Subject: Moving dinosaur for our parks, 40 a year

Hello,

I run the show workshop of a group of outdoor parks. Our own fitters will build and look after these figures, about 40 a year. We need an animatronic Allosaurus, about 4.6 m long. It stands on its own base with its feet fixed and doesn't walk. It turns and nods its head, opens its mouth, moves its arms, sways its tail, breathes and blinks.

To be seen from the path, the snout should sweep at least 0.3 m to each side and the tail tip at least 0.6 m. The mouth should open by at least 30 degrees. The hide must feel soft and show no gaps when the joints move.

It stands behind a barrier, but people climb over. A hand that leans on the snout, lower jaw, arm, a finger or the tail, with 200 N down or 150 N sideways, must not break or bend anything. No tooth may bite harder than 150 N, even if the controls fail.

Each plinth has four M12 floor anchors on a rectangle of 950 by 720 mm. The figure passes, in one piece, through a service gate 1.1 m wide and 2.0 m high, and should weigh less than 200 kg.

We supply the control box. It gives 24 V DC and up to 850 W, with reversing, current-limited outputs and signal inputs. It connects through a 24-pin round plug rated at 16 A a pin.

The figures run ten hours a day, in rain too, for a season of 200 days without a major repair. We would like to reach every drive without damaging the hide.

We can spend about 6,500 euros on each, materials and labour together. We have saws, welders and benches, and can buy in whatever else you choose.

Regards,
Head of show workshop

## Design

**What a hand does to a 4.6 m figure**

The shows are gentle, so the visitors size the steel. A hand's 150 N at the tail tip, 2.0 m behind the sway axis, makes 300 N m, while a drive of 35 N m is enough to sway the tail. So I can't make the drives strong enough to resist a shove. The joints must give way, land on stops, and be set back afterwards.

The gate keeps the figure low, so the spine lies level and the feet stand on a frame 650 mm wide. With 145 kg, tipping it sideways takes 1,422 N × 0.325 m = 462 N m, and 150 N at 1.7 m gives 255. The anchors are a reserve.

For the body I weigh a glass-fibre shell against soft foam on a steel cage. The shell is hard to the touch and needs open gaps at each joint, so foam wins. Solid foam would bury the drives, so it becomes a shell, 22 mm thick over most of the trunk, on hoops of 6 mm rod.

The skeleton is a truss of two 40 mm square tubes, 240 mm apart between centres, on a 50 mm hip beam and two legs of 50 × 4 mm square tube. If the rear leg carries everything, hand included, its knee stands 305 mm ahead of its foot: 1,622 N × 0.305 m = 495 N m, or about 52 MPa.

**Cranks, and their dead centres**

Air cylinders would need a compressor at each plinth. Position servos of this size would eat the budget. I choose worm gearmotors of the wiper type, each turning a crank round and round, with a link that rocks a lever. The geometry sets the travel, so there are no encoders, only a home switch at each crank.

The neck swings 20 degrees each way: the snout is 1.05 m from the axis, so it sweeps 0.36 m. At 15 degrees it would sweep only 0.27 m. The lever is 130 mm and the crank 45 mm. The drive is rated for 40 N m at the joint, which is 40 × 45/130 = 14 N m at the crank. A 100 W motor at 10 rpm has 95 N m before losses, so even a poor worm suffices. The tail needs 9 N m at its crank, and 60 W at 12 rpm gives 48. The arms are tightest: 5.2 N m against 19.

A crank has one bad habit. Near dead centre it multiplies force without limit, and the motor current shows nothing. A current trip alone therefore can't guard a trapped hand. I put a slip clutch at the joint itself: the lever turns freely on the shaft, and a sprung bolt squeezes it between two friction washers. The jaw's slips at 30 N m. The rearmost tooth is 246 mm from the pivot, so it bites with at most 30/0.246 = 122 N, wherever the crank stands.

Neck, arms and tail get the same clutch, set to twice the rated torque, with stops 2 degrees past their travel. The nod has none, as it must hold the head up. The breathing drive has none either, since only the belly's foam loads it. Yet near dead centre the nod can crush a hand between head and neck. It must get the clutch too, but at twice its rated torque, 140 N m, that would still press a hand 0.2 m from the pivot with 700 N. So stronger springs must balance the head, and the clutch be set as low as still moves it; room for both has to be found in the neck, and the force on a hand measured. A head that slips can also be pushed up too far, so the skull plate has two heels: one under the neck beam catches a falling head, and one over it a lifted head, each 2 degrees past the travel. Two small servos blink the eyes.

**A tail that sweeps far enough**

Swaying a stiff tail by 15 degrees moves its tip 2.08 m × sin 15° = 0.54 m, which is too little. More angle would stretch the skin at the root. A second motor costs money and weight. Instead I hinge the tail 600 mm behind the sway axis and run a rod from the trunk to a 60 mm lever on the rear length. As the tail sways, the rod curls it further, by about 8 degrees one way and 13 the other. The tip then sweeps at least 0.74 m.

A hand's 150 N at the end of the tip rod puts 150 × 1.395/0.06 = 3.5 kN in that rod, so its end bolts work in double shear and a sleeve stiffens it. With 200 N down, the 34 × 3 mm tail tube sees 200 × 1,378/2,084 = 132 MPa. The last 0.7 m is a 12 mm spring steel rod. There the same hand makes 200 × 730/170 = 860 MPa, so it bends and returns only if hardened to a higher yield, which the drawing must state.

**Hide over moving joints**

Foam running through a joint would be too stiff. I leave a gap in it near each upright joint and bridge that with a moulded rubber skin, 2 mm thick under its scales, glued in a rebate. The seams are round about the axis, so they keep their distance as the joint turns. I estimate up to 55% stretch at the throat and 20 N m of drag on the neck.

**Making 40 a year**

The price rules out castings and press tools. Steel parts are sawn sections, laser-cut plates and bent rods, MIG-welded; only shafts, pins, housings and small rings are turned. Bush seats are reamed after welding. Carving the scales by hand on 40 figures would cost too many hours, so the foam is moulded. Teeth, claws, horns and eyelids are printed in resin.

Bearings, bushes, rod ends, motors and servos are bought. One cable enters at the right heel and climbs behind the leg to a junction board in the pelvis. From there each drive has its own leads, with slack at the joints and ties on both sides.

The order is base, legs, truss, breathing rocker and cage. Then tail, neck, head and arms are welded on the bench and hung, each with its drive. The breathing drive and the wiring follow, and the bare frame is run before the foam and skins go on. Two plug hatches under the belly serve the board and the tail, neck and arm drives.

**Check against the brief**

- Length: met, 4.55 m.
- Gate: met, 0.91 m wide, and 1.76 m high with the head raised.
- Mass: met on paper. The budget is 145 kg; my tally of pieces runs to about 167 kg, which would stress the rear leg with 59 MPa. To be weighed.
- Anchors: met, 950 × 720 mm.
- Supply: met for the six motors. The eyelid servos also need 6 V and a pulse each from the box, which is to be agreed. The motors' rated currents add up to 22 A, or about 520 W. All six motors at peak would draw 43 A, over 1,000 W, so I set the limits of the box's outputs lower: they usually trip at 1 to 4 A each, in all about 16 A, or 380 W.
- Motions: met. Snout 0.36 m, tail tip 0.74 m on its worse side, mouth 35 degrees; arms, breathing and blinking are included.
- Bite: met by calculation, 122 N, if each clutch is trimmed with a spring balance. Damp linings can stick, so the slip must also be measured after a wet spell at rest.
- Hand on arm or finger: met downward by calculation. The arm sinks to its stop, where its tube sees about 115 MPa, against a yield of 235; a finger rod sees 78. Sideways, 150 N at the fingertips, 0.48 m from the 17 mm shaft, bends it with 72 N m, or 149 MPa; its pin holes are still to be worked out.
- Hand on the jaw: to be tested. With 200 N down its keel sees 63 MPa, but 150 N sideways at the chin puts about 50 MPa on the two small bushes of its pivot. Sintered bronze bears only 20 to 55 at rest, depending on the maker, so they must become solid bronze with graphite, or stand farther apart.
- Hand on the tail: to be tested. The curl rod adds to a sideways shove, so on the worse side the stop's horn takes nearly 6 kN, and I estimate 180 MPa in its fillet, against a yield of 235.
- Hand on the snout: missed downward, to be tested sideways. With the head raised, 200 N × 0.71 m = 142 N m, and the head's weight adds to it, while the nod's peak is 140. With its clutch, the head will sink to its stop instead, which 200 N hung on the snout has to show. Sideways, the two short nod bushes take about 40 MPa, and need the same change as the jaw's.
- Soft hide without gaps: to be tested, above all the glue at the throat.
- Rain and 200 days: to be tested. Bearings are sealed, bushes self-lubricating, and belly and legs drain. Water protection for motors, eyelid servos and board, and brushes that last 2,000 hours, have yet to be specified.
- Access: partly missed. The nod, jaw and eyelid drives need the skin slit and sewn again; I did that to keep doors out of the face, but a covered zip over a loose flap of foam must replace each slit; whether it stands rain and stretch, and lets the eyelid servos out beside the horns, has to be tried. The breathing motor lies 176 mm ahead of the nearer hatch, and that reach is to be tried.
- Price: not costed; parts and hours must be added up against the 6,500 euros before release. Wiper-type motors, stock sections, flat plates and reusable foam moulds serve it.

The model that follows doesn't have the nod's clutch, its stronger springs, the changed jaw and nod bushes or the zips yet. The release waits for all four, and for the open points above.

design.py (build123d, millimetres) builds the pieces and their assembly, and ends with product, the parts list, where each made piece names the folder of its shop programs. Its other words: bodies: what moves as one, the first standing still; joins: how the copies of a body hold; joints: a tree, each at 0 in the pose drawn; stops: copies that meet at the end of a range; loops: pins that close a linkage; springs: their two ends; cables: drawn only; order: each copy with the way it comes from, and how far; show: about six seconds of the product at work; slings: cloth or cord fast to two bodies; bends: pressed aside as the other moves; yearly: how many are made in a year; spec: the ratings, loads, sizes and flows of such a product; drives: what moves each axis. Part 1 of 5:

FILE: design.py
"""Animatronic 4.6 m: a welded skeleton on a channel base, six crank drives, two eyelid servos, foam flesh and skin.

Sizes are in the figure's frame: X forward, Y to its left, Z up, from the floor under the hips.
FACING turns that frame so that the figure faces -y.
"""

import functools
import math
from bisect import bisect
from collections import defaultdict, namedtuple
from contextlib import contextmanager
from dataclasses import dataclass
from itertools import accumulate, pairwise

from build123d import *
from build123d.topology import SkipClean


FACING = Rot(0, 0, -90)

# ---------------------------------------------------------------- base and axes

BASE_REAR, BASE_FRONT, BASE_WIDTH = -240, 1190, 650
RAIL_H, RAIL_W, RAIL_WALL = 80, 40, 5  # channel, open side inward
CROSS_RAIL_X = 630  # the face of its web
TAB_X, TAB_W, TAB_OUT, TAB_T, ANCHOR_HOLE = (80, 1030), 50, 60, 5, 14  # for M12 floor anchors

SWING_X = 1090  # neck swing, upright
NOD = Vector(1450, 0, 1490)  # head nod
JAW = Vector(1610, 0, 1440)
SHOULDER = Vector(1050, 0, 1170)  # both arms
BREATH = Vector(570, 5, 960)  # the rocker that swells the belly
SWAY_X, CURL_X = -335, -935  # tail sway and the tail's second hinge, upright
HEAD_PITCH, GAPE = 22, 35  # the snout points down, and the jaw hangs open
HEAD = Pos(JAW) * Rot(0, HEAD_PITCH, 0)  # skull's frame: X toward the snout
CHIN = Pos(JAW) * Rot(0, HEAD_PITCH + GAPE, 0)  # jaw's frame: X toward the chin

# ---------------------------------------------------------------- the outer shape

# Tail, trunk and neck: x, half width, underside, widest line, top, fullness above and below (2 is an ellipse)
TORSO = [
    (-2412, 13, 704, 722, 745, 2, 2), (-2360, 27, 718, 778, 850, 2, 2), (-2260, 38, 797, 884, 976, 2, 2),
    (-2130, 47, 906, 1000, 1098, 2, 2), (-1990, 57, 1011, 1096, 1188, 2, 2), (-1820, 70, 1078, 1160, 1262, 2, 2),
    (-1580, 86, 1072, 1168, 1284, 2, 2), (-1320, 106, 1043, 1158, 1303, 2.1, 2.1), (-1080, 128, 1016, 1145, 1344, 2.1, 2.1),
    (-850, 153, 986, 1132, 1392, 2.1, 2.1), (-630, 178, 958, 1122, 1437, 2.1, 2.1), (-420, 200, 936, 1116, 1480, 2.1, 2.1),
    (-220, 220, 900, 1114, 1524, 2.1, 2.1), (-80, 236, 825, 1114, 1556, 2.1, 2), (50, 254, 776, 1114, 1578, 2.1, 2),
    (200, 290, 762, 1114, 1596, 2.1, 1.9), (330, 324, 772, 1114, 1608, 2.1, 1.9), (480, 344, 820, 1114, 1614, 2.1, 2),
    (640, 340, 872, 1116, 1610, 2.1, 2.2), (800, 306, 892, 1122, 1586, 2.1, 2.2), (950, 250, 906, 1134, 1552, 2.2, 2.1),
    (1040, 220, 920, 1148, 1532, 2.2, 2), (1120, 198, 948, 1176, 1530, 2.2, 2), (1200, 180, 1008, 1224, 1549, 2.15, 2),
    (1290, 163, 1146, 1296, 1587, 2.15, 2), (1370, 149, 1240, 1362, 1648, 2.15, 2), (1450, 143, 1283, 1408, 1695, 2.3, 2),
    (1500, 139, 1290, 1424, 1690, 2.35, 2), (1540, 130, 1304, 1432, 1676, 2.4, 2), (1580, 113, 1329, 1440, 1651, 2.4, 2),
]
TAIL_TIP, NECK_END = TORSO[0][0], TORSO[-1][0]
# Swells and hollows stand out sideways: centre (x, z), reach along and across, lean, height, and the steepness of the rim (2 is a bell)
Swell = namedtuple("Swell", "at reach lean height steep", defaults=(2,))
TORSO_SWELLS = [
    Swell((1005, 1315), (122, 126), 0, 82),  # shoulder blade
    Swell((1260, 1465), (100, 55), 0, 9),  # neck muscle
]
SWELL_FADE = 40  # they run out toward the middle line over this width
# Ridges and furrows along the underside: from x, to x, height, degrees down from the widest line
RIDGES = [
    (230, 950, 14, 50),  # the keel between flank and belly
    (-1750, -120, 5, 30),  # it runs on along the tail
    (1150, 1550, -5, 32),  # the furrow between the neck's muscle and the throat
]
RIDGE_WIDTH = 9  # degrees
THROAT_FOLDS, FOLD_PITCH, FOLD_DEPTH = (1000, 1560, 4.5), 30, 2  # from x, to x, height; their pitch, and the depth of their creases
FOLD_SHOULDER = 0.38  # a fold rises over this share of its pitch
TAIL_ROUND = 16
FLANK_RIBS, RIB_PITCH, RIB_Z = (290, 880, 5), 60, (1150, 300)  # upright ridges on the flanks; their middle height and their reach
# The hide is pebbled with flat-topped scales: their width, the pitch of their rows, their height, and how far the rows interlock
# (a sixth of the pitch gives hexagons, 0 gives bricks)
Scales = namedtuple("Scales", "width pitch height bond", defaults=(1 / 6,))
BACK_SCALES, BELLY_SCALES, NECK_SCALES = Scales(37, 32, 2), Scales(46, 32, 1.6, 0.04), Scales(28, 24, 1.5)
SKULL_SCALES, JAW_SCALES = Scales(17, 15, 1), Scales(25, 22, 1.4)
LEG_SCALES, INNER_LEG_SCALES, HIDDEN_SCALES = Scales(37, 32, 2), Scales(44, 32, 1.8), Scales(74, 32, 1.5)  # the last lie against the trunk
SHOULDER_SCALES, ARM_SCALES = Scales(28, 25, 1.4), Scales(23, 20, 1.2)
SCALE_TOP, LEAST_SCALES = 0.5, 6  # a scale's top, as a share of its foot; a thin part has so many scales over half its girth
LEAST_SCALE = 0.45  # where the rows crowd to less than this share of their pitch, the skin is smooth

FOAM_WALL, THIN_WALL, SKIN_WALL, WEB_WALL = 22, 20, 2, 3
WALLS = [(TAIL_TIP, FOAM_WALL), (-1120, FOAM_WALL), (-1060, THIN_WALL), (-860, THIN_WALL), (-800, FOAM_WALL), (945, FOAM_WALL),
         (1060, THIN_WALL), (1450, THIN_WALL), (NECK_END, 14)]  # x, wall
SWELL_HOLLOW = 0.3  # the inside follows a swell by this share
# Scoops inside the back leave room for the nod motor's can and the springs, with the neck at its stops
SCOOPS = [((1165, 110, 1435), (55, 400, 45), 7), ((1268, 90, 1500), (35, 400, 50), 8)]
# A moulded skin bridges each upright joint. It lies in a rebate of the foam that runs on through the joint, and is glued there over
# a lap at its edge; at its seam, which is round about the axis, it is tucked in and glued over the whole end face of the next foam.
# Each has the x of its axis and of its edge, the radius of its seam, and the gap between the two foams
BRIDGES = {"Curl skin": (CURL_X, -835, 165, 40), "Sway skin": (SWAY_X, -215, 235, 60), "Neck skin": (SWING_X, 1135, 260, 60)}
LAP, STEP, COLLAR_REAR, COLLAR_FRONT = 25, 1, 1250, 1465  # the step down into a rebate slopes over this length
TAIL_ROOM_END = -1640

# Skull in its own frame: x, half width, lip, top, fullness
SKULL = [
    (-290, 56, 88, 118, 2.1), (-255, 84, 88, 168, 2.1), (-215, 101, 88, 208, 2.1), (-150, 120, 88, 247, 2.2), (-80, 137, 86, 264, 2.3),
    (-15, 147, 72, 262, 2.5), (20, 149, 60, 255, 2.6), (67, 147, 40, 243, 2.7), (160, 132, 36, 220, 2.8), (240, 114, 23, 197, 2.8),
    (330, 96, 2, 173, 2.9), (428, 77, -8, 149, 2.9), (500, 62, -4, 133, 2.8), (544, 52, 3, 120, 2.7),
]
SNOUT_ROUND, SNOUT_BLUNT, SKULL_REAR = 48, 0.6, -250
SKULL_SWELLS = [
    Swell((132, 148), (46, 54), 0, -19, 5),  # eye socket
    Swell((118, 174), (38, 24), 0, 17, 4), Swell((138, 130), (28, 13), 0, 12, 3),  # the lids round the eye, and the bag under it
    Swell((108, 212), (44, 16), 10, 36, 3), Swell((156, 203), (32, 13), -32, 31, 3), Swell((62, 192), (21, 26), -20, 16, 3),  # brow
    Swell((192, 140), (13, 58), 0, 7),  # bar between the eye and the hollow of the snout
    Swell((266, 118), (58, 43), -14, -21, 6), Swell((338, 98), (52, 30), -18, -10, 4),  # hollow of the snout
    Swell((300, 158), (92, 9), -19, 7, 3),  # its upper rim
    Swell((-2, 152), (42, 47), 0, -27, 6), Swell((64, 128), (15, 44), 8, 6),  # temple, and the bar before it
    Swell((-84, 160), (15, 48), 0, -8, 3),  # furrow behind the skull
    Swell((150, 63), (92, 19), -3, 14, 4),  # cheek bar
    Swell((400, 4), (190, 20), -4, 4, 8),  # upper lip
]
NOSTRIL_AT, NOSTRIL, NOSTRIL_LEAN = (490, 52, 106), (22, 12), -20  # an oval pit: its half length and half width
SKULL_CRESTS = [  # they stand out square to the skin: centre (x, y, z), reach along x, y and z, height
    ((122, 86, 216), (40, 26, 30), 14),  # boss under the horn
    ((208, 70, 200), (24, 17, 34), 32), ((250, 62, 186), (38, 15, 34), 21),  # crest before the eye
    ((335, 48, 168), (90, 14, 40), 9), ((440, 38, 145), (60, 13, 30), 6),  # ridges of the nose
    ((490, 34, 126), (28, 20, 14), 5),  # rim of the nostril
    ((-90, 0, 268), (90, 26, 40), 6),  # crown
]
SKULL_KNOBS = [((225, 68, 202), (50, 18, 40), 4), ((340, 48, 166), (110, 14, 40), 4), ((450, 38, 142), (60, 13, 30), 2)]  # here the scales are higher
# The skull's hollow: x, half width at the lip and over the palate, top, corner
SKULL_ROOM = [(-250, 48, 48, 130, 34), (-150, 90, 90, 222, 70), (-60, 99, 99, 238, 74), (70, 96, 96, 214, 70), (150, 91, 88, 192, 64),
              (205, 87, 68, 175, 50), (330, 70, 56, 144, 44), (430, 54, 45, 118, 36), (492, 42, 35, 98, 26), (524, 22, 18, 72, 14)]
ROOM_STEP = (30, 60)  # it narrows between these heights over the lip
# Each eye lies in a mound of skin under the brow, behind an almond opening, and its upper lid hoods it
EYE_AT, EYE_D, EYE_MOUND, EYE_OPENING, EYE_SLANT, EYE_GAZE = Vector(135, 90, 176), 40, 26, (38, 26), -18, 14
EYE_ROOM, EYE_WAY = (-59, 14, 14), 8  # from the eye's middle: the rear, outer side and top of its servo's room, and of the way up to it
LID_GAP, LID_WALL, LID_PLAY = 0.5, 1.5, 0.7  # from the eye, and from the foam
LID_EDGE, LID_SPAN, BLINK = 22, 82, 60  # degrees: the lid's edge stands so high over the eye's middle, and drops by BLINK
HORN_AT, HORN_LEAN = (124, 92, 228), (11, 14)  # outward and forward
HORN = [(0, 0, 19, 19), (0, 25, 15, 14), (1, 55, 8, 8), (4, 82, 1.5, 1.5)]

# Lower jaw in its own frame: x, half width, underside, lip, fullness
JAW_ROWS = [
    (-92, 116, -28, 12, 2.6), (-55, 136, -70, 40, 2.6), (-5, 149, -108, 56, 2.6), (35, 151, -122, 46, 2.5), (75, 148, -130, 25, 2.4),
    (160, 128, -108, 28, 2.3), (255, 92, -80, 14, 2.4), (380, 66, -72, -3, 2.6), (470, 53, -71, -10, 2.6), (537, 44, -60, -14, 2.4),
]
CHIN_ROUND, CHIN_BLUNT = 52, 0.8
JAW_SWELLS = [Swell((45, -50), (80, 34), 0, 6), Swell((330, -28), (150, 9), 0, -2.5)]
GUM_H, GUM_FROM = 13, 50
TONGUE = [(130, 44, 16), (200, 43, 22), (300, 36, 32), (400, 28, 28), (500, 20, 18)]  # x, half width, height
WEB_HALF, WEB_REACH, GULLET, WEB_TOP, WEB_REAR = 98, (92, 196), 126, 50, 138  # cheek webs: radii from the jaw's pivot, angles from the jaw
WEB_ROOM = 128  # they fold up into the skull as far as this
WEB_END = [(-104, 32), (-73, 12)]  # in the jaw's frame: this edge meets the neck's skin, and shuts the corner of the mouth
TEETH = {"small": (24, 11), "middle": (32, 13), "large": (40, 15)}  # length, width
TOOTH_TAPER, TOOTH_TIP = [(0, 1), (0.35, 0.84), (0.7, 0.54)], 1.5  # share of the length, share of the width; radius of the blunted tip
TOOTH_ROOT = (7, 9)  # diameter, length
UPPER_TEETH = [(246, "small"), (272, "small"), (298, "middle"), (324, "middle"), (349, "large"), (374, "middle"), (398, "large"),
               (422, "large"),
               (445, "middle"), (466, "large"), (485, "middle"), (503, "large"), (520, "large"), (534, "middle"), (542, "middle")]
LOWER_TEETH = [(262, "small"), (287, "small"), (312, "small"), (337, "middle"), (361, "middle"), (385, "middle"), (408, "middle"),
               (430, "middle"),
               (451, "middle"), (471, "middle"), (488, "middle"), (504, "small"), (519, "small")]

# Legs: height, rear, front, inner, widest and outer y
LEG_Y = 295
THIGH = [(1150, -128, 296, 170, LEG_Y, 398), (1250, -132, 300, 130, 262, 372), (1350, -116, 296, 90, 222, 338),
         (1440, -90, 286, 60, 190, 306), (1522, -70, 276, 40, 160, 280)]
THIGH_ROUND = (110, 110)  # its top is rounded over this height, toward this y
LEGS = {
    "right": [(RAIL_H, -272, -118, 222, LEG_Y, 366), (120, -288, -106, 206, LEG_Y, 382), (180, -286, -112, 210, LEG_Y, 380),
              (250, -286, -130, 216, LEG_Y, 366),
              (320, -290, -132, 208, LEG_Y, 364), (380, -294, -116, 200, LEG_Y, 366), (450, -250, -44, 198, LEG_Y, 375),
              (540, -184, 98, 198, LEG_Y, 398),
              (630, -139, 196, 196, LEG_Y, 420), (700, -72, 236, 193, LEG_Y, 428), (770, -74, 262, 187, LEG_Y, 426),
              (850, -92, 268, 180, LEG_Y, 421),
              (950, -116, 277, 176, LEG_Y, 415), (1050, -126, 290, 174, LEG_Y, 408), *THIGH],
    "left": [(RAIL_H, 322, 490, 226, LEG_Y, 366), (125, 296, 490, 210, LEG_Y, 382), (200, 286, 455, 214, LEG_Y, 378),
             (270, 258, 420, 222, LEG_Y, 362),
             (340, 212, 394, 224, LEG_Y, 366), (420, 202, 390, 220, LEG_Y, 369), (520, 189, 414, 207, LEG_Y, 378),
             (620, 180, 440, 184, LEG_Y, 398),
             (710, 180, 460, 178, LEG_Y, 414), (780, 118, 484, 176, LEG_Y, 418), (860, 20, 480, 176, LEG_Y, 418),
             (950, -56, 430, 176, LEG_Y, 415),
             (1050, -104, 356, 174, LEG_Y, 408), *THIGH],
}
# Muscles of calf and thigh, and the furrows between them: from z, to z, height, share of the way from the rear to the front
LEG_MUSCLES, MUSCLE_WIDTH = [(420, 720, 6, 0.26), (400, 740, -8, 0.62), (740, 1380, -9, 0.38), (760, 1250, 5, 0.74)], 0.1
THIGH_ROOM, THIGH_WALL, THIGH_DOME = (540, 900, 1410), 26, 50  # the thighs are hollow from this height to these, inside and outside
THIGH_PAD = 80  # in the outer hollow a pad of this length bears on the thigh's tube
LEG_COVER_TOP, THIGH_SPAN = 1000, (-160, 520)  # the inner half ends under the belly, and the thighs lie on the trunk between these x
# Toes: x of the foot's middle, turn of the outer and the inner toe, path (along, height, half depth, half width)
FEET = {
    "right": (-195, (27, -32), [(-20, 345, 34, 30), (12, 262, 44, 40), (58, 188, 50, 46), (122, 136, 47, 45), (188, 104, 42, 40),
                                (240, 86, 36, 32)]),
    "left": (385, (21, -14), [(-62, 345, 34, 30), (-14, 268, 44, 40), (62, 198, 50, 46), (152, 147, 47, 45), (250, 108, 42, 40),
                              (335, 86, 36, 32)]),
}
SCUTE = 5  # height of the plates on the toes
DEW_AT = {"right": (-190, 266, 440, 270), "left": (300, 264, 372, 305)}  # x, y, z of the root, heading
DEW_TOE = [(0, 0, 24, 24), (52, -36, 27, 27), (80, -95, 23, 23), (92, -158, 21, 20)]
FOOT_CLAW = [(0, 0, 34, 29), (40, -4, 31, 25), (80, -22, 18, 14), (112, -52, 2, 2)]
SMALL_CLAW = [(0, 0, 19, 18), (30, -1, 18, 16), (58, -6, 10, 9), (84, -16, 1.5, 1.5)]
HAND_CLAW = [(0, 0, 15, 14), (20, -3, 15, 12), (38, -15, 9, 7), (46, -35, 1.2, 1.2)]
CLAW_PEG = (10, 12)  # diameter, length

# Arms, each in a plane through the shoulder that leans in toward the hand; the left one is pinned to the shaft a little higher
ARM_Y, ARM_TURN, ARM_LIFT = 242, 18, {1: -2, -1: -5}
ARM = [(0, 84, 10, 8), (0, 72, 46, 34), (1, 42, 80, 58), (4, 0, 92, 72), (18, -60, 86, 70), (38, -122, 66, 56), (54, -180, 53, 49),
       (74, -238, 53, 46), (124, -256, 45, 43), (190, -256, 39, 36), (244, -258, 37, 30), (292, -267, 45, 28), (336, -274, 50, 23),
       (368, -272, 22, 11)]
FINGERS = [
    [(280, -246, 16, 16), (338, -242, 22, 24), (366, -243, 19, 18), (392, -248, 22, 22), (418, -263, 15, 14)],
    [(280, -262, 17, 17), (342, -272, 23, 26), (372, -278, 19, 19), (402, -286, 23, 23), (432, -303, 15, 14)],
    [(278, -278, 16, 16), (326, -304, 23, 24), (346, -319, 18, 18), (365, -335, 22, 22), (384, -360, 15, 14)],
]
CLAW_ROLLS, FINGER_PLATES = (70, 60, 25), 50  # degrees: the claws hook inward, and the plates lie on the outer side
# A skin runs from the flank over the shoulder and down to the elbow. Its rings, in the arm's frame, fan out from the cuff to the rim,
# and lie on the flank where they would dip into it: number, x, half length, outer point (y, z), inner point (y, z), lean
SLEEVE = [
    (0, 56, 53, 49, -186, -49, -186, 17), (1, 49, 57, 52, -158, -52, -166, 16), (2, 36, 74, 65, -104, -60, -152, 11),
    (3, 21, 97, 77, -42, -76, -150, 6), (4, 10, 116, 80, 22, -98, -158, 2), (5, 4, 132, 70, 86, -124, -168, 0),
    (6, 8, 149, 42, 148, -152, -179, 0), (7, 17, 168, -4, 200, -184, -190, 0), (8, 30, 188, -60, 232, -216, -201, 0),
]
SLEEVE_SPAN, SLEEVE_BED, ARM_CUFF = (840, 1230), SKIN_WALL + 0.2, 0.48  # its rebate lies between these x, so deep; its cuff at this share of the arm
SLEEVE_RIM, SLEEVE_BLEND, SLEEVE_STILL = 7.5, 26, 6  # the ring at which it is trimmed, the depth of its fillet, and the first ring that stays put
# Under that skin the armpit clears the arm over its whole swing: z, x of its middle, half length, half width; its top is rounded
ARMPIT, ARMPIT_TOP = [(-215, 4, 80, 64), (-180, 6, 92, 66), (-122, 12, 104, 68), (-60, 9, 108, 78), (0, 3, 102, 80), (20, 2, 100, 78)], 104

# Where the flesh meets the mechanism
GRIP = 0.4  # the foam is pressed this far by the steel that it is glued to
NECK_PLAY, TOOTH_PLAY = 55, 8  # before the neck's end, and from the lower teeth to the side of the palate
NAPE_CUT = (1520, 0, 1630, -35)  # a point and the lean of the plane at which the neck's skin ends under the skull
VAULT, PALATE_WALL = 52, 7
JAW_FLOOR, JAW_ROOM = -36, [(-120, 98), (126, 98), (250, 62), (490, 24)]  # x, half width
THROAT_ROOM = (110, 123, -60)  # front, half width, floor
HATCHES = {"Pelvis": (-110, 100, 85), "Chest": (755, 920, 72)}  # under the belly, between two hoops: from x, to x, half width
HATCH_CORNER, HATCH_PRESS, FINGER_HOLE, DRAIN_X, DRAIN_D = 30, 1, 20, 200, 10

# ---------------------------------------------------------------- the skeleton

PLATE, THICK_PLATE, THIN_PLATE = 6, 8, 5
CUT_PLAY = 0.4  # of a laser-cut hole over what is welded or set into it
COLUMN, COLUMN_WALL = 50, 4
FOOT_PLATE, HIP_PLATE, GUSSET = (100, 90), (76, 50), (110, 70)
COLUMN_DRAIN, COLUMN_DRAIN_IN = 8, 16  # it lies so far inboard of the column's middle, clear of the rail's flange
HIP = (40, 1135)  # x, z of the beam across the hips
THIGH_TOP = (HIP[0], HIP[1] - COLUMN / 2 - THICK_PLATE)
COLUMNS = {  # foot, ankle, knee, hip
    "right": [(-195, RAIL_H + THICK_PLATE), (-200, 360), (110, 800), THIGH_TOP],
    "left": [(400, RAIL_H + THICK_PLATE), (295, 360), (340, 790), THIGH_TOP],
}
BONES = ("metatarsus", "shin", "thigh")

CHORD, BEAM, TUBE_WALL, BEAM_WALL = 40, 30, 2, 3  # square tubes of the truss, and of the neck
CHORD_SHORT = 70  # the chords end this far from the two upright axes
TRUSS_REAR, TRUSS_FRONT = SWAY_X + CHORD_SHORT, SWING_X - CHORD_SHORT
DECK, TRUSS_GAP = HIP[1] + COLUMN / 2 + CHORD, 200  # top of the bottom chord, and the room above it
CEILING = DECK + TRUSS_GAP
DIAGONALS = [(130, 1), (590, -1), (650, 1)]  # x of the foot, and which way it leans
PELVIS_W, PELVIS_DROP = 120, 44
BEARING_PLATE = (50, 130, 100)  # beyond the axis, toward the truss, width
SOCKET_WAY = 26  # a notch in the chest plate lets the bolt of the neck's lever and its socket through

FLANGE, FLANGE_T, FLANGE_HOLES, FLANGE_H = 95, 14, 70, 36  # UCF205
PILLOW_L, PILLOW_W, PILLOW_T, PILLOW_HOLES, PILLOW_Y = 127, 38, 14, 95, 110  # UCP203
SWING_SHAFT, ARM_SHAFT, SHAFT_PLAY = 25, 17, 0.02
THRUST_D, HUB_H, HUB_BOLT_Z, HUB_BOLT_HOLE = 34, 86, 1330, 8.5
LINING = 2  # a friction washer, or a shim ring, lies between each lever and its clutch plate
CLUTCH_Z = DECK + THICK_PLATE + FLANGE_H + PLATE + THICK_PLATE + LINING  # underside of the clutch plates of neck and tail
HUB_FOOT = CLUTCH_Z + THICK_PLATE
ARM_HUB, ARM_PIN, ARM_CLUTCH_Y = 30, 6, 34
ARM_HUB_Y = ARM_CLUTCH_Y + THICK_PLATE + ARM_HUB / 2
ARM_PINS = {-ARM_Y: ARM_LIFT[-1], ARM_HUB_Y: 0, ARM_Y: ARM_LIFT[1]}  # the shaft's cross holes: y, and their turn

# Each joint with a clutch has stops a little beyond its range. At neck and tail two horns of the clutch plate meet a collar on the post:
# 100 MPa in a horn, and 180 in its fillet, with a hand's 150 N at the tail's tip. The arms' horns meet the chest plate, the jaw's horn
# two pins in the skull plate, and two heels of the skull plate catch the head under and over the neck beam
STOP_PAST, LIPS_PAST = 2, 1  # degrees; the jaw's upper stop lies where its front teeth reach the gums
STOP_BOSS, STOP_FLANK, STOP_FACE, STOP_TIP = 48, 22, (64, 92), 24  # the collar's flanks point at the axis; they lie between these radii
ARM_HORN, JAW_HORN, STOP_PIN, STOP_PIN_AT, HEEL = (36, 50), (60, 30), 12, 50, (82, 12, 70)  # heel: reach, depth at its tip and at its root

BIG_PIN, SMALL_PIN = (20, 25, 30, 38, 16), (12, 16, 22, 28, 8)  # pin, bush, its flange, housing, thread
BUSH_L, BUSH_FLANGE, BUSH_PRESS, HOUSING_L = 11, 3, 0.045, 23
PIN_PLAY = 0.08  # a bush is sold with an F7 bore, which closes to H7 as it is pressed in
SHOULDER_W, SEAT = 3, PLATE / 2  # a housing's shoulder is this wide, and lies on its plate this far from the middle of the fork
YOKE_R, YOKE_L, YOKE_W, BEAM_SHORT = 26, 130, 40, 65
KEEPER, KEEPER_L, KEEPER_GAP = 8, 20, 0.5  # a square bar beside a flat of each pivot pin keeps it from turning

NECK_RISE = 28
NECK = Pos(NOD) * Rot(0, -NECK_RISE, 0)  # the neck beam's frame: X toward the head
NECK_L = (NOD.X - SWING_X - CHORD / 2) / math.cos(math.radians(NECK_RISE))
SPRING_Y, SPRING_UP, SPRING_POST_X, SPRING_EAR = 14, 75, -232, 11
SPRING_WIRE, SPRING_D, SPRING_COILS, SPRING_FITTED, SPRING_FREE = 2.5, 18, 47, 194, 150  # 86 N each
SPRING_PIN, SPRING_PIN_L, SPRING_GROOVE = 8, 46, (1, 3)  # the groove's depth and width
SPRING_HOOK = SPRING_PIN / 2 - SPRING_GROOVE[0] + SPRING_WIRE / 2  # the front hook's wire lies this far beyond the pin's axis
SNOUT = Pos(70, 0, 193) * Rot(0, 14, 0)  # the snout tube's frame, in the skull's
SNOUT_TUBE, SNOUT_L, SNOUT_LAP = 20, 430, 100
EYE_HOLE = (SNOUT.inverse() * Pos(EYE_AT.X, 0, EYE_AT.Z)).position
DOUBLER_KNEE, DOUBLER_END = ((45, 134), 15), ((148, 152), 8)  # centre and radius, in the skull's side view
SKULL_WINDOW = ((-88, -50), 60)  # centre and diameter
ARCHES = [(6, 94, 72, 80), (170, 62, 48, 72), (280, 52, 42, 68), (390, 42, 32, 54)]  # along the snout tube, half width, corner, depth
JAW_ROD, JAW_BAR = 10, (95, 25, 176)  # x, width and length of the flat bar across the jaw
JAW_FORK = [(80, 79), (472, 16)]
KEEL_END, KEEL_H = 460, (36, 10)  # the jaw's plates run forward on the fork: to this x, so high at the bar and at the end

ARM_TUBE, ARM_WALL, ARM_BONE = 20, 2.5, [(0, -15), (0, -75), (64, -252), (240, -256)]
FINGER_WIRE, FINGER_WAYS, FINGER_SPAN = 12, (4, -12, -32), (60, 146)
PALM_R, PALM_RIM, PALM_TANG = 80, 4, (20, 12)  # the wires are welded into its slots, and its tang into the arm's tube
TAIL_BEAM = 40  # 110 MPa with a hand's 200 N at the tail's tip
TAIL_Z = HUB_FOOT + TAIL_BEAM / 2
# The curl hinge is a tall fork: its bushes lie 96 mm apart, and that hand presses them with 12 MPa
CURL_HUB, CURL_HUB_L, CURL_POST_X, FORK_PLAY = 35, 104, 36, 1
CURL_POST_L = CURL_HUB_L + 2 * BUSH_FLANGE + FORK_PLAY
CURL_Z = TAIL_Z + (TAIL_BEAM - CURL_POST_L) / 2
# The curl rod lies in a clevis at each end, with its bolts in double shear: 3.6 kN with a hand's 150 N at the tail's tip
CURL_ANCHOR, CURL_LEVER, EAR_R, BRIDGE = (-75, -31), 60, 13, (50, 25, 4, 28)  # the bridge is a channel: width, height, wall, length
TAIL_TUBE_D, TAIL_TUBE = 34, [(CURL_X - CURL_HUB / 2, 1278), (-1600, 1156)]
TIP_ROD, TIP_PATH = 12, [(-1820, 1160), (-1990, 1096), (-2130, 1000), (-2330, 812)]  # 860 MPa with a hand's 200 N at its end
TIP_CLAMP, TIP_LAP, TIP_PIN, TIP_SCREW, TIP_PLAY = (30, 20), 80, 12, 60, 0.2  # pin and screw lie so far along the clamp

ROD, RIB_ROD = 6, 8  # of the trunk's cage and the skull's arches, and of the hoops of neck and tail
NECK_STAY, TAIL_STAY = 12, 10  # at their welds: 40 MPa under the skin's pull on the neck, 110 MPa under a hand on the tail
TRUNK_HOOPS, NECK_HOOPS = (-130, 120, 325, 530, 735, 940), (1358, 1386)
END_STAY = 12  # of the trunk's rear and front hoops: they hold the free ends of the cage against a hand on the flank
ROOT_HOOPS, END_HOOPS = (-600, -690, -780), (-1130, -1270, -1410, -1550)
# Two bows on a rocker lie on the inside of the belly, between two hoops, and press it out by 20 mm
BOWS, BOW, BOW_END = (405, 455), (34, 320), (40, 24)  # their x; the angle and radius of a bow, and of its turned-up ends
ROCKER_R, ROCKER_WINDOW = 14, [(-48, -12), (-250, -2), (-160, -108)]
STRINGER_TURNS, STRINGER_Z = (65, 25, -25, -65), 1114  # their planes, about a line along the trunk

# ---------------------------------------------------------------- the drives

SIDE = Rot(90, 0, 0)  # stands a plate upright along the figure, facing its right
GEAR_D, GEAR_DEPTH, WORM_Y, CAN_D, MOTOR_PCD, MOTOR_PILOT, MOTOR_SHAFT, KEY = 90, 54, 36, 63, 50.8, 22, 14, 5
CAN_L = {30: 65, 40: 80, 60: 100, 100: 130}  # by watts
CRANK_Z, CRANK_T, CRANK_HUB, CRANK_NOSE = 6, 12, 17, 14
SHAFT_ROOT, SHAFT_END, END_SCREW = 17, 16, (5, 16)  # of a motor's shaft: the crank stands on its shoulder, and it ends so far over the plate
KEY_L = SHAFT_END - CRANK_Z
CAP_STEPS, CAP_HOLE, CAP_SINK = [(24, 2.5), (MOTOR_SHAFT - 0.2, 1.6)], 5.5, 11.2  # for ISO 10642 M5
CAP_TOP = CRANK_Z + CRANK_T + CAP_STEPS[0][1]
ROD_END = {10: (28, 10.5, 19, 14, 43, 15), 8: (24, 9, 16, 12, 36, 13)}  # head, its width, ball, its width, length, thread in use
# Each ball is clamped on a hardened spacer with a square bore edge, by a bolt with a plain shank: M10 with 20 kN (35 N m), M8 with 12 kN
# (17 N m). The seats bear 400 and 330 MPa and stay shut up to 50 and 25 N m, so the bolts feel no bending; the nod asks most, 13 N m
SPACERS = {"Spacer M10": (10, 6), "Spacer M8": (8, 7), "Long spacer": (8, 17)}  # thread, length
SHANK_PLAY = 0.1
CLEVIS_HOLE = 10 + SHANK_PLAY  # drilled in line after welding; a clevis leaves FORK_PLAY over its ball, and its lock nut is only nipped up
LINK_BOLTS = {"Crank bolt M10": (10, 45, 30), "Crank bolt M8": (8, 40, 30), "Long crank bolt": (8, 50, 40), "Lever bolt M10": (10, 45, 45),
              "Lever bolt M8": (8, 40, 40), "Ear bolt": (10, 50, 50), "Bridge bolt": (10, 55, 55)}  # ISO 4014: thread, length as sold, as fitted
# A slip clutch joins each lever, but the nod's and the belly's, to what it moves. The lever turns on the joint's own shaft, and a bolt through its curved
# slot squeezes it between two friction washers. One turn of the bolt loads the disc springs with 1.4 kN, and the washers then hold 1 kN;
# it is trimmed on the bench, with a spring balance, to the drive's peak, and locked with its thin nut
FRICTION_WASHER, CLUTCH_WASHER, CLUTCH_SLOT, LEVER_RIM = (10.5, 30, LINING), (10.5, 30, 2.5), 11, 12
DISC_SPRING, DISCS, DISCS_FREE, DISCS_FITTED = (10.2, 20, 1.1), 5, 7.75, 6.25  # DIN 2093 A 20, in series
SHIM_RINGS = {SWING_SHAFT: 35, ARM_SHAFT: 24, SMALL_PIN[0]: 18}  # DIN 988
SWITCH, SWITCH_GAP, SWITCH_HOLES, SWITCH_PRESS = (16, 28, 10.3), 3, (10.3, 22.2), 3  # a sealed V3 microswitch


def polar(r, degrees):
    return Vector(r * math.cos(math.radians(degrees)), r * math.sin(math.radians(degrees)))


def heading(v):
    return math.degrees(math.atan2(v.Y, v.X))


@dataclass
class Drive:
    """A worm gearmotor turns a crank round and round, anticlockwise, and its link rocks a lever.

    The crank is keyed. A lever with a clutch, which the nod's doesn't have yet, slips at the drive's peak wherever the crank stands, at dead centre too, so neither a bite nor
    a shove on the figure can put more than that into link, crank and worm; the joint's stops take the rest of a shove.
    The frame lies on the motor's plate, with Z along the joint's axis.
    """

    on: str
    moves: str
    frame: Location
    travel: tuple  # degrees about Z, from the pose as drawn
    lever: int
    lever_way: int  # in the middle of its travel
    link: int
    link_side: int  # the motor lies a quarter turn from the lever, this way round
    elbow: int  # which way the crank stands off the link
    can_way: int
    foot: tuple  # way and length of the motor plate's foot
    thread: int
    watts: int
    ratio: int
    torque: int  # N m at the joint
    speed: int  # degrees a second at the joint
    clutch: tuple = ()  # the shaft that the lever turns on, the radius of the clutch's bolt, and its way from the lever

    def __post_init__(self):
        swing = math.radians(self.travel[1] - self.travel[0]) / 2
        self.crank = math.ceil(self.lever * math.sin(swing))
        self.motor = polar(self.lever * math.cos(swing), self.lever_way) + polar(self.link, self.lever_way + 90 * self.link_side)
        self.tip = polar(self.lever, self.lever_way - sum(self.travel) / 2)
        span = self.tip - self.motor
        opening = math.degrees(math.acos((self.crank ** 2 + span.length ** 2 - self.link ** 2) / (2 * self.crank * span.length)))
        self.crank_way = heading(span) + self.elbow * opening
        self.pin = self.motor + polar(self.crank, self.crank_way)
        # The jaw's switch marks it shut and the belly's breathed out; the others mark the middle
        self.home_way = {"jaw": heading(span), "belly": heading(-span)}.get(self.moves, self.crank_way + 180)
        self.switch = Pos(self.motor) * Rot(0, 0, self.home_way) * Pos(self.crank + CRANK_NOSE, 0)
        self.case = Pos(self.motor) * Pos(0, 0, -PLATE) * Rot(0, 0, self.can_way)
        self.stops = (self.travel[0] - STOP_PAST, self.travel[1] + (LIPS_PAST if self.moves == "jaw" else STOP_PAST))
        self.spacer = "Long spacer" if self.moves == "jaw" else f"Spacer M{self.thread}"  # on the crank
        self.plane = self.frame * Pos(0, 0, CRANK_Z + CRANK_T + SPACERS[self.spacer][1] + ROD_END[self.thread][3] / 2)  # of the link
        if self.clutch:
            self.bolt = polar(self.clutch[1], heading(self.tip) + self.clutch[2])
            self.slip = self.travel[1] - self.stops[0] + 1  # each way: the joint reaches either stop from either end of the lever's swing


DRIVES = {
    "Neck": Drive("frame", "neck", Pos(SWING_X, 0, DECK + PLATE), (-20, 20), 130, 95, 241, 1, 1, 180, (-90, 113), 10,
                  100, 180, 40, 21, (SWING_SHAFT, 75, -15)),
    "Nod": Drive("neck", "head", Pos(NOD.X, BEAM / 2, NOD.Z) * SIDE, (-12, 12), 150, -70, 280, -1, -1, 99, (90 + NECK_RISE, 113), 10,
                 100, 150, 70, 15),
    "Jaw": Drive("head", "jaw", HEAD * Pos(0, -PLATE / 2, 0) * SIDE, (-5, 30), 100, 180, 135, -1, 1, 0, (), 8,
                 60, 60, 15, 55, (SMALL_PIN[0], 30, 180)),
    "Arm": Drive("frame", "arms", Pos(SHOULDER.X, -CHORD / 2, SHOULDER.Z) * Rot(-90, 0, 0), (-15, 15), 100, 90, 195, 1, 1, 180, (-90, 118), 8,
                 40, 90, 20, 31, (ARM_SHAFT, 40, 0)),
    "Tail": Drive("frame", "tail", Pos(SWAY_X, 0, DECK + PLATE), (-15, 15), 115, 90, 225, -1, -1, 180, (-90, 123), 10,
                  60, 150, 35, 19, (SWING_SHAFT, 75, 0)),
    "Breath": Drive("frame", "belly", Pos(BREATH.X, CHORD / 2, BREATH.Z) * SIDE, (-1, 7), 295, 180, 135, -1, 1, 0, (90, 95), 8,
                    30, 120, 30, 6),  # 15 breaths a minute; only the belly's foam loads it, so it needs no clutch
}
LEVERS = {"Neck": "Swing lever", "Tail": "Tail lever", "Arm": "Arm lever", "Jaw": "Jaw lever"}
CURL_SPAN = Vector(CURL_X - SWAY_X - CURL_ANCHOR[0], CURL_LEVER - CURL_ANCHOR[1])  # the rod that curls the tail's end
CURL_SLEEVE = (16, 2.5)  # a tube between its nuts keeps that rod from buckling

# Each eyelid sits on the horn of a micro servo behind the eye, and both eyes on one threaded rod through the snout tube
SERVO, SERVO_DEPTH, SERVO_FLANGE, SERVO_HOLES = (23, 12.4, 7), 17, (32.4, 2.5), 28  # the case: length, width, height over the flange's foot
SERVO_BOSS, SPLINE, SERVO_HORN = (12, 4), (5, 2), (7, 4, 9, 2)  # the horn: hub, tip, reach, thickness
SERVO_MIDDLE = (SERVO[0] - SERVO[1]) / 2  # from its shaft
HORN_TOP = SERVO[2] + SERVO_BOSS[1] + SPLINE[1] + SERVO_HORN[3]
LID_WEB, LID_RIM, LID_FIT, LID_SCREW = 1.5, 2, 0.1, (2, 6, 4.6, 2.2)  # thread, length; the diameter and depth of its head's recess
LID_SEAT = EYE_D / 2 + LID_GAP + LID_SCREW[3] + LID_WEB  # the horn's face lies this far behind the eye's middle
EYE_ROD, EYE_BACK, EYE_THREAD = (6, 160), 18, 12  # the eye's flat back lies this far from its middle
BRACKET_T, BRACKET_RIM, BRACKET_ROOT = 3, 3.6, (-20, -4)  # its root is welded to the skull plate between these heights from the eye

BOARD, BOARD_T, BOARD_HOLES, BOARD_Z, BOARD_SPACER = (110, 190), 1.6, (100, 180), 1305, 6
MAIN_CABLE, MOTOR_CABLE, SWITCH_CABLE, SERVO_CABLE = 14, 7, 4.5, 3
CABLE_WAY, HEEL_Z, HEEL_BEND = 18, 108, 42  # the groove behind the right leg's column, the height at which it leaves the heel, and its radius there
TIE, TIE_T = 4.8, 1.3
TIE_HOLE, TIE_HOLE_IN, TIE_HOLE_ALONG = 8, 16, 62  # in the skull plate: from its upper edge, and along that from the springs
PLUG_AT, PLUG_D, PLUG_L = Vector(-1010, -150), 48, 80

# ---------------------------------------------------------------- lofting


def between(rows, x):
    """The row at x, on curves that pass through the given rows and never overshoot them."""
    k = min(max(bisect([r[0] for r in rows], x) - 1, 0), len(rows) - 2)

    def rate(i):
        i = min(max(i, 0), len(rows) - 2)
        return [(v - u) / (rows[i + 1][0] - rows[i][0]) for u, v in zip(rows[i], rows[i + 1])]

    def slope(i):
        return [2 * p * q / (p + q) if p * q > 0 else 0 for p, q in zip(rate(i - 1), rate(i))]

    h = rows[k + 1][0] - rows[k][0]
    t = (x - rows[k][0]) / h
    return [(1 + 2 * t) * (1 - t) ** 2 * a + t * (1 - t) ** 2 * h * p + t * t * (3 - 2 * t) * b + t * t * (t - 1) * h * q
            for a, b, p, q in zip(rows[k], rows[k + 1], slope(k), slope(k + 1))]


def stations(first, last, step, start=0, end=0):
    """Places from first to last, each with the share of its section that is left where an end is rounded over that length."""
    def dome(depth):
        return [(depth * (1 - math.sin(a)), math.cos(a)) for a in map(math.radians, (12, 24, 36, 48, 60, 71, 82))] if depth else []

    count = max(round((last - end - first - start) / step), 3)
    middle = [(first + start + (last - end - first - start) * k / count, 1) for k in range(count + 1)]
    return [(first + d, f) for d, f in dome(start)[::-1]] + middle + [(last - d, f) for d, f in dome(end)]


def left_of(short, depth):
    """The share of a section that is left so far short of an end that is rounded over that depth."""
    return math.sqrt(1 - max(1 - short / depth, 0) ** 2)


def arch(x, half, foot, crown, n, relief=None, swells=(), y=0):
    """One half of a section: from y + half at the height foot, over the crown, to y - half. Gives its point at a share of its length."""
    def at(a):
        c, s = math.cos(a), math.sin(a)
        r = (abs(c) ** n + abs(s) ** n) ** (-1 / n)
        return half * c * r, foot + (crown - foot) * s * r

    fine = [at(k * math.pi / 120) for k in range(121)]
    run = [0, *accumulate(map(math.dist, fine, fine[1:]))]

    def point(t):
        i = min(bisect(run, run[-1] * t) - 1, 119)
        a = (i + (run[-1] * t - run[i]) / (run[i + 1] - run[i])) * math.pi / 120
        (py, pz), (y0, z0), (y1, z1) = at(a), at(a - 1e-4), at(a + 1e-4)
        out = math.copysign(1, crown - foot) / math.hypot(y1 - y0, z1 - z0)
        ny, nz = ((z1 - z0) * out, (y0 - y1) * out) if 0 < t < 1 else (1 - 2 * t, 0)
        lift = relief(x, y + py, pz, math.sin(math.pi * t)) if relief else 0
        return Vector(x, y + swollen(swells, x, py, pz) + ny * lift, pz + nz * lift)
    return point


def spaced(outline, count):
    return [outline(k / count) for k in range(count + 1)]


def swollen(swells, x, y, z):
    """Where the swells push a point of a side."""
    out = 0
    for (cx, cz), (along, across), lean, height, steep in swells:
        c, s = math.cos(math.radians(lean)), math.sin(math.radians(lean))
        out += height * math.exp(-math.hypot(((x - cx) * c + (z - cz) * s) / along, ((z - cz) * c - (x - cx) * s) / across) ** steep)
    return y + out * math.tanh(y / SWELL_FADE)


def bump(bumps, x, y, z):
    return sum(h * math.exp(-((x - c[0]) / r[0]) ** 2 - ((abs(y) - c[1]) / r[1]) ** 2 - ((z - c[2]) / r[2]) ** 2) for c, r, h in bumps)


def fold(folds, x):
    """The height of a fold at x; a run of folds fades out at both ends."""
    first, last, height = folds
    return height * min(max(min(x - first, last - x) / 70, 0), 1)


def uneven(k):
    """No fold or scale is as large as the next."""
    return 0.75 + 0.25 * math.sin(2.4 * k)


def curve(points):
    """A spline with one step of its parameter from point to point; it closes on itself where the last point is the first."""
    shut = points[0] == points[-1]
    return Edge.make_spline(points[:len(points) - shut], periodic=shut, parameters=[k / (len(points) - 1) for k in range(len(points))])


def lofted_half(arches):
    """A smooth body through arches, each closed by its chord."""
    return Solid.make_loft([Wire([curve(points), Edge.make_line(points[-1], points[0])]) for points in arches], ruled=True)


def mean(points):
    return sum(points, Vector()) / len(points)


def fan(outline, apex):
    return [[a, b, apex] for a, b in pairwise([*outline, outline[0]])]


def sewn(facets):
    """The facets, sewn into patches."""
    faces = [Face(Wire.make_polygon(points)) for points in facets]
    return [face for k in range(0, len(faces), 300) for patch in Face.sew_faces(faces[k:k + 300]) for face in patch]


def solid_of(facets):
    """A facet of the right side that has a twin on the left is mirrored from it."""
    own, twins = ([frozenset((round(x, 6), round(s * y, 6), round(z, 6)) for x, y, z in points) for points in facets] for s in (1, -1))
    known = set(own)
    sides = [math.copysign(1, sum(y for _, y, _ in key)) * (twin != key and twin in known) for key, twin in zip(own, twins)]
    left, single = (sewn([points for points, at in zip(facets, sides) if at == side]) for side in (1, 0))
    return Solid(Shell([*left, *single, *(Compound(left).mirror(Plane.XZ).faces() if left else ())]))


def floor(lines):
    return [[a[0], a[-1], b[-1], b[0]] for a, b in pairwise(lines)]


def shut_half(facets, lines):
    """The body under facets that lie between lines, with a floor between the lines' ends."""
    return solid_of([*facets, *floor(lines), lines[0], lines[-1]])


def strips(lines):
    return [facet for a, b in pairwise(lines) for k in range(len(a) - 1) for facet in ([a[k], a[k + 1], b[k + 1]], [a[k], b[k + 1], b[k]])]


def stitch(a, b):
    """Triangles between two lines that run side by side."""
    facets, i, k = [], 0, 0
    while i + k < len(a) + len(b) - 2:
        on_a = k + 1 == len(b) or (i + 1 < len(a) and (a[i + 1] - b[k]).length < (a[i] - b[k + 1]).length)
        facets.append([a[i], a[i + 1] if on_a else b[k + 1], b[k]])
        i, k = i + on_a, k + (not on_a)
    return facets


def carved_half(arches):
    """A body through arches, cut in flat strokes as a knife leaves them."""
    return shut_half(strips(arches), arches)


def carved_round(rings):
    return solid_of([*strips([[*points, points[0]] for points in rings]), *(f for end in (rings[0], rings[-1]) for f in fan(end, mean(end)))])


def even_rows(section, first, last, pitch):
    """The creases between rows of scales, at even steps over the skin."""
    places = [first + (last - first) * (1 - math.cos(k * math.pi / 200)) / 2 for k in range(201)]
    marks = [spaced(section(u), 4) for u in places]
    run = [0, *accumulate(sum((p - q).length for p, q in zip(a, b)) / len(a) for a, b in pairwise(marks))]
    count = round(run[-1] / pitch)
    return [first, *(between(list(zip(run, places)), run[-1] * k / count)[1] for k in range(1, count)), last]


def one_scale(foot, middle, height):
    """A flat top, so high over the skin, and a bevel down to each side of its foot."""
    up = sum(((a - middle).cross(b - middle) for a, b in pairwise([*foot, foot[0]])), Vector()).normalized() * math.copysign(1, height)
    levels = [(p - middle).dot(up) for p in foot]
    base = sum(levels) / len(levels)
    top = max(base + abs(height), max(levels) + abs(height) / 3, abs(height) / 2)
    peak = base + (top - base) / (1 - SCALE_TOP)
    crest = [p + (middle + up * peak - p) * ((top - level) / (peak - level)) for p, level in zip(foot, levels)]
    return [crest, *([foot[k - 1], foot[k], crest[k], crest[k - 1]] for k in range(len(foot)))]


def scale_net(section, creases, scales):
    """The grooves of each row of scales, as shares of its girth, and along each crease the place u of the corner at each share."""
    rows, steps, corners = [], [], []
    for k, (a, b) in enumerate(pairwise(creases)):
        girth = sum((p - q).length for p, q in pairwise(spaced(section((a + b) / 2), 16)))
        step = min(scales.width / girth, 1 / LEAST_SCALES)
        offsets = [(j + k % 2 / 2 + 0.5 * (uneven(j * j + 7 * k) - 0.75) * bool(j)) * step for j in range(round(1 / step))]
        grooves = [0.5 + s * d for d in offsets if d < 0.5 - step / 2 for s in (1, -1)]
        met = [[t for t in (rows[-1] if rows else ()) if abs(t - groove) < step / 6] for groove in grooves]  # grooves that nearly meet do meet
        rows.append(sorted({0, 1, *(near[0] if near else groove for groove, near in zip(grooves, met))}))
        steps.append(step)
    for k, u in enumerate(creases):
        before, after, line = rows[max(k - 1, 0)], rows[min(k, len(rows) - 1)], {}
        for t in sorted({*before, *after}):
            own, other = (k - 1, after) if t in before else (k + 1, before)
            gap = min(abs(t - s) for s in other)
            line[t] = u + (creases[own] - u) * scales.bond * min(round(2 * gap / steps[k - 1], 1), 1) if gap else u
        corners.append(line)
    return rows, corners


def scale_feet(section, net):
    """That net, laid on a skin: each scale's row, its middle share, and its rear and front line; and the line along each crease."""
    (rows, corners), section = net, functools.cache(section)
    lines = [{t: section(u)(t) for t, u in line.items()} for line in corners]
    feet = [(k, (a + b) / 2, *([p for t, p in line.items() if a <= t <= b] for line in lines[k:k + 2]))
            for k, row in enumerate(rows) for a, b in pairwise(row)]
    return feet, [list(line.values()) for line in lines]

def pebbled(section, creases, scales, side=1, knobs=()):
    """Rows of scales between creases, on the skin that section(u) gives; side says which face of it is outside.
    Gives their facets, and the line along each crease."""
    section, facets = functools.cache(section), []
    feet, lines = scale_feet(section, scale_net(section, creases, scales))
    for k, t, rear, front in feet:
        middle = section((creases[k] + creases[k + 1]) / 2)(t)
        small = min(min((rear[0] - rear[-1]).length / scales.width, (mean(rear) - mean(front)).length / scales.pitch) * 1.2, 1)
        height = side * (scales.height * small + bump(knobs, *middle) * (k % 2))
        facets += one_scale(rear + front[::-1], middle, height) if small > LEAST_SCALE else stitch(rear, front)
    return facets, lines


def lining(section, net):
    """The plain back of a pebbled skin, through the corners of its scales."""
    feet, lines = scale_feet(section, net)
    return [facet for *_, rear, front in feet for facet in stitch(rear, front)], lines


def pebbled_half(section, creases, scales, side, knobs=()):
    return shut_half(*pebbled(section, creases, scales, side, knobs))


def pebbled_round(halves, creases, start=0):
    """A limb of two halves, each (section, scales, side), that meet along its length. The second half starts at that crease."""
    (facets, lines), (more, others) = (pebbled(section, creases[k:], *rest) for (section, *rest), k in zip(halves, (0, start)))
    first, last = (lines[k] + others[k][-2:0:-1] for k in (0, -1))
    root = [lines[0], *floor(lines[:start + 1]), others[0]] if start else fan(first, mean(first))
    return solid_of([*facets, *more, *root, *fan(last, mean(last))])


def on_path(path, share):
    """Place, heading and the two half sizes at that share of a limb's path. The arm's sections fan out widely round the elbow."""
    run = [0, *accumulate(math.hypot(b[0] - a[0], b[1] - a[1], b[2] - a[2]) for a, b in pairwise(path))]
    rows, s = [(r, *p) for r, p in zip(run, path)], run[-1] * share
    _, x, z, deep, wide = between(rows, s)
    ease = 55 if path is ARM else 14
    a, b = between(rows, max(s - ease, 0)), between(rows, min(s + ease, run[-1]))
    return Vector(x, 0, z), Vector(b[1] - a[1], 0, b[2] - a[2]).normalized(), deep, wide


def limb_section(path, share, plate=0, toward=0):
    """A limb's outline at that share of its path, by the angle from its upper side; a plate of that height lies toward that angle, or all round."""
    at, way, deep, wide = on_path(path, share)

    def point(a):
        lift = plate if toward is None else plate * (0.6 + 0.4 * math.cos(a - math.radians(toward)))
        return at + way.cross(Vector(0, 1, 0)) * (deep + lift) * math.cos(a) + Vector(0, (wide + lift) * math.sin(a), 0)
    return point


def plated(path, count, height, sides, toward=0):
    """A toe or finger along a path in the XZ plane, with so many plates that overlap toward its tip."""
    sections = [limb_section(path, min((k + 0.72 * rise) / count, 1), height * rise * (0 < k < count - 1), toward)
                for k in range(count + 1) for rise in (0, 1)[:1 + (k < count)]]
    return carved_round([[point(math.tau * (i + 0.5) / sides) for i in range(sides)] for point in sections])


def lofted_limb(path, count):
    """A smooth claw or horn along a path in the XZ plane."""
    rings = [[point(math.tau * (i % 10 / 10 + 0.35)) for i in range(11)] for point in (limb_section(path, k / count) for k in range(count + 1))]
    return Solid.make_loft([Wire([curve(points)]) for points in rings], ruled=True)


def tip_of(path):
    """The frame at a limb's end: X along it, Y across."""
    at, way, *_ = on_path(path, 1)
    return Location(Plane(at, x_dir=way, z_dir=way.cross(Vector(0, 1, 0))))


def rod(a, b, d):
    a, b = Vector(a), Vector(b)
    return Solid.make_cylinder(d / 2, (b - a).length, Plane(a, z_dir=b - a))


def block(x, y, z):
    return Solid.make_box(x[1] - x[0], y[1] - y[0], z[1] - z[0], Plane((x[0], y[0], z[0])))


def upright(x, radius):
    """A cylinder about an upright axis, through the whole body; its seam looks sideways."""
    return Solid.make_cylinder(radius, 1400, Plane((x, 0, 500), x_dir=(0, 1, 0), z_dir=(0, 0, 1)))


def combine(step):
    """A step of the builder that leaves the faces as they are: to list and merge thousands of scales is slow, and changes nothing."""
    builder = BuildPart._get_context()
    with SkipClean():
        builder.part = Part(step(builder.part).solids())


def cut(*tools):
    combine(lambda part: part.cut(*tools))


def keep(tool):
    combine(lambda part: part & tool)


def grow(body, *more):
    combine(lambda part: part.fuse(body, *more) if part else body.fuse(*more) if more else body)


def one(builder):
    """The piece, without the crumbs that a cut leaves."""
    solids = builder.part.solids()
    return max(solids, key=lambda s: len(s.faces())) if len(solids) > 1 else solids[0]


# ---------------------------------------------------------------- foam and skin
# When all is glued up, stretch fabric is glued over the foam and across every seam, brushed with silicone and painted.

UPPER, LOWER = 1, -1


def ridge(ridges, x, across, width):
    """The height of ridges that run along x, each at its own place across."""
    return sum(fold(run, x) * math.exp(-((across - at) / width) ** 2) for *run, at in ridges)


def bare(x, y, z, high):
    """The ridges of the underside, and the ribs of the flanks."""
    rib = fold(FLANK_RIBS, x) * abs(math.sin(math.pi * x / RIB_PITCH)) * math.exp(-((z - RIB_Z[0]) / RIB_Z[1]) ** 2)
    return rib + (z < widest(x) - 5) * ridge(RIDGES, x, math.degrees(math.asin(high)), RIDGE_WIDTH)


@functools.cache
def widest(x):
    return between(TORSO, x)[3]


def wall_at(x):
    return between(WALLS, x)[1]


def torso_sizes(x, side, wall=0):
    """Half width, widest line, crown and fullness of one half of the torso at x, a wall's thickness under the surface."""
    k = 4 if side == UPPER else 2
    row, a, b = (between(TORSO, x + d) for d in (0, -10, 10))
    half, crown = (wall * math.hypot(1, (b[i] - a[i]) / (b[0] - a[0])) for i in (1, k))
    return row[1] - half, row[3], row[k] - side * crown, row[5 if side == UPPER else 6]


def torso_arch(x, side, wall=0, relief=bare, past=0):
    half, mid, crown, full = torso_sizes(x, side, wall)
    share = left_of(x - TAIL_TIP, TAIL_ROUND)
    return arch(x, half * share, mid - side * past, mid + (crown - mid) * share, full, relief, TORSO_SWELLS)


def flank(x, z):
    """The half width of the torso at a point of its side view."""
    half, mid, crown, full = torso_sizes(x, UPPER if z > widest(x) else LOWER)
    return swollen(TORSO_SWELLS, x, half * max(1 - abs((z - mid) / (crown - mid)) ** full, 0) ** (1 / full), z)


def torso_rows(first, last, pitch=FOLD_PITCH):
    """The creases from first to last."""
    return [first, *(k * pitch for k in range(math.ceil(first / pitch + 0.5), math.floor(last / pitch + 0.5))), last]


def is_throat(first, side):
    return side == LOWER and first > SWING_X


def throat(first, last, wall=0, past=0):
    """Arches of the folded throat, or of a face that follows it inside. Each fold is a crease and two shoulders."""
    def relief(x, y, z, high):
        risen = min(min(x % FOLD_PITCH, -x % FOLD_PITCH) / (FOLD_SHOULDER * FOLD_PITCH), 1)
        return bare(x, y, z, high) + risen * fold(THROAT_FOLDS, x) * uneven(x // FOLD_PITCH) * high - (1 - risen) * FOLD_DEPTH

    places = [x + share * FOLD_PITCH for x in range(0, NECK_END, FOLD_PITCH) for share in (0, FOLD_SHOULDER, 1 - FOLD_SHOULDER)]
    return [spaced(torso_arch(x, LOWER, wall, relief, past), 28) for x in (first, *(x for x in places if first + 1 < x < last - 1), last)]


def bed(first, last, side):
    """Arches of the foam that a skin lies on."""
    if is_throat(first, side):
        return throat(first, last, SKIN_WALL - GRIP)
    return [spaced(torso_arch(x, side, SKIN_WALL - GRIP), 20) for x in torso_rows(first, last)]


def hide(first, last, side, rear=(), front=()):
    """One half of the torso from first to last, solid, with its scales or folds; it runs on through the arches behind and before it."""
    if is_throat(first, side):
        return carved_half(throat(first, last))
    scales = BELLY_SCALES if side == LOWER else NECK_SCALES if first > SWING_X else BACK_SCALES
    creases = torso_rows(first, last, scales.pitch)
    if first == TAIL_TIP:
        creases[:1] = [TAIL_TIP + TAIL_ROUND * share for share in (0.05, 0.35)]
    facets, lines = pebbled(lambda x: torso_arch(x, side), creases, scales, side)
    steps = [facet for pair in ((*rear[-1:], lines[0]), (lines[-1], *front[:1])) if len(pair) > 1 for facet in stitch(*pair)]
    return shut_half([*strips(rear), *facets, *steps, *strips(front)], [*rear, *lines, *front])


def under_hide(first, last, side, wall=SKIN_WALL):
    """What a skin from first to last wraps; it reaches past both ends, and past the widest line."""
    first, last = first - 3, min(last + 3, NECK_END)
    if is_throat(first, side):
        return carved_half(throat(first, last, wall, wall / 2))
    return carved_half([spaced(torso_arch(x, side, wall, past=SKIN_WALL), 20) for x in torso_rows(first, last)])


def room_arch(x, side, share=1, past=4):
    """The hollow at x, to that share of the wall from outside. It is an ellipse, like the hoops, and reaches past the widest line."""
    half, mid, crown, _ = torso_sizes(x, side, share * wall_at(x))
    swells = [s._replace(height=SWELL_HOLLOW * s.height) for s in TORSO_SWELLS]
    return spaced(arch(x, half, mid - side * past, crown, 2, lambda x, y, z, high: bump(SCOOPS, x, y, z), swells), 16)
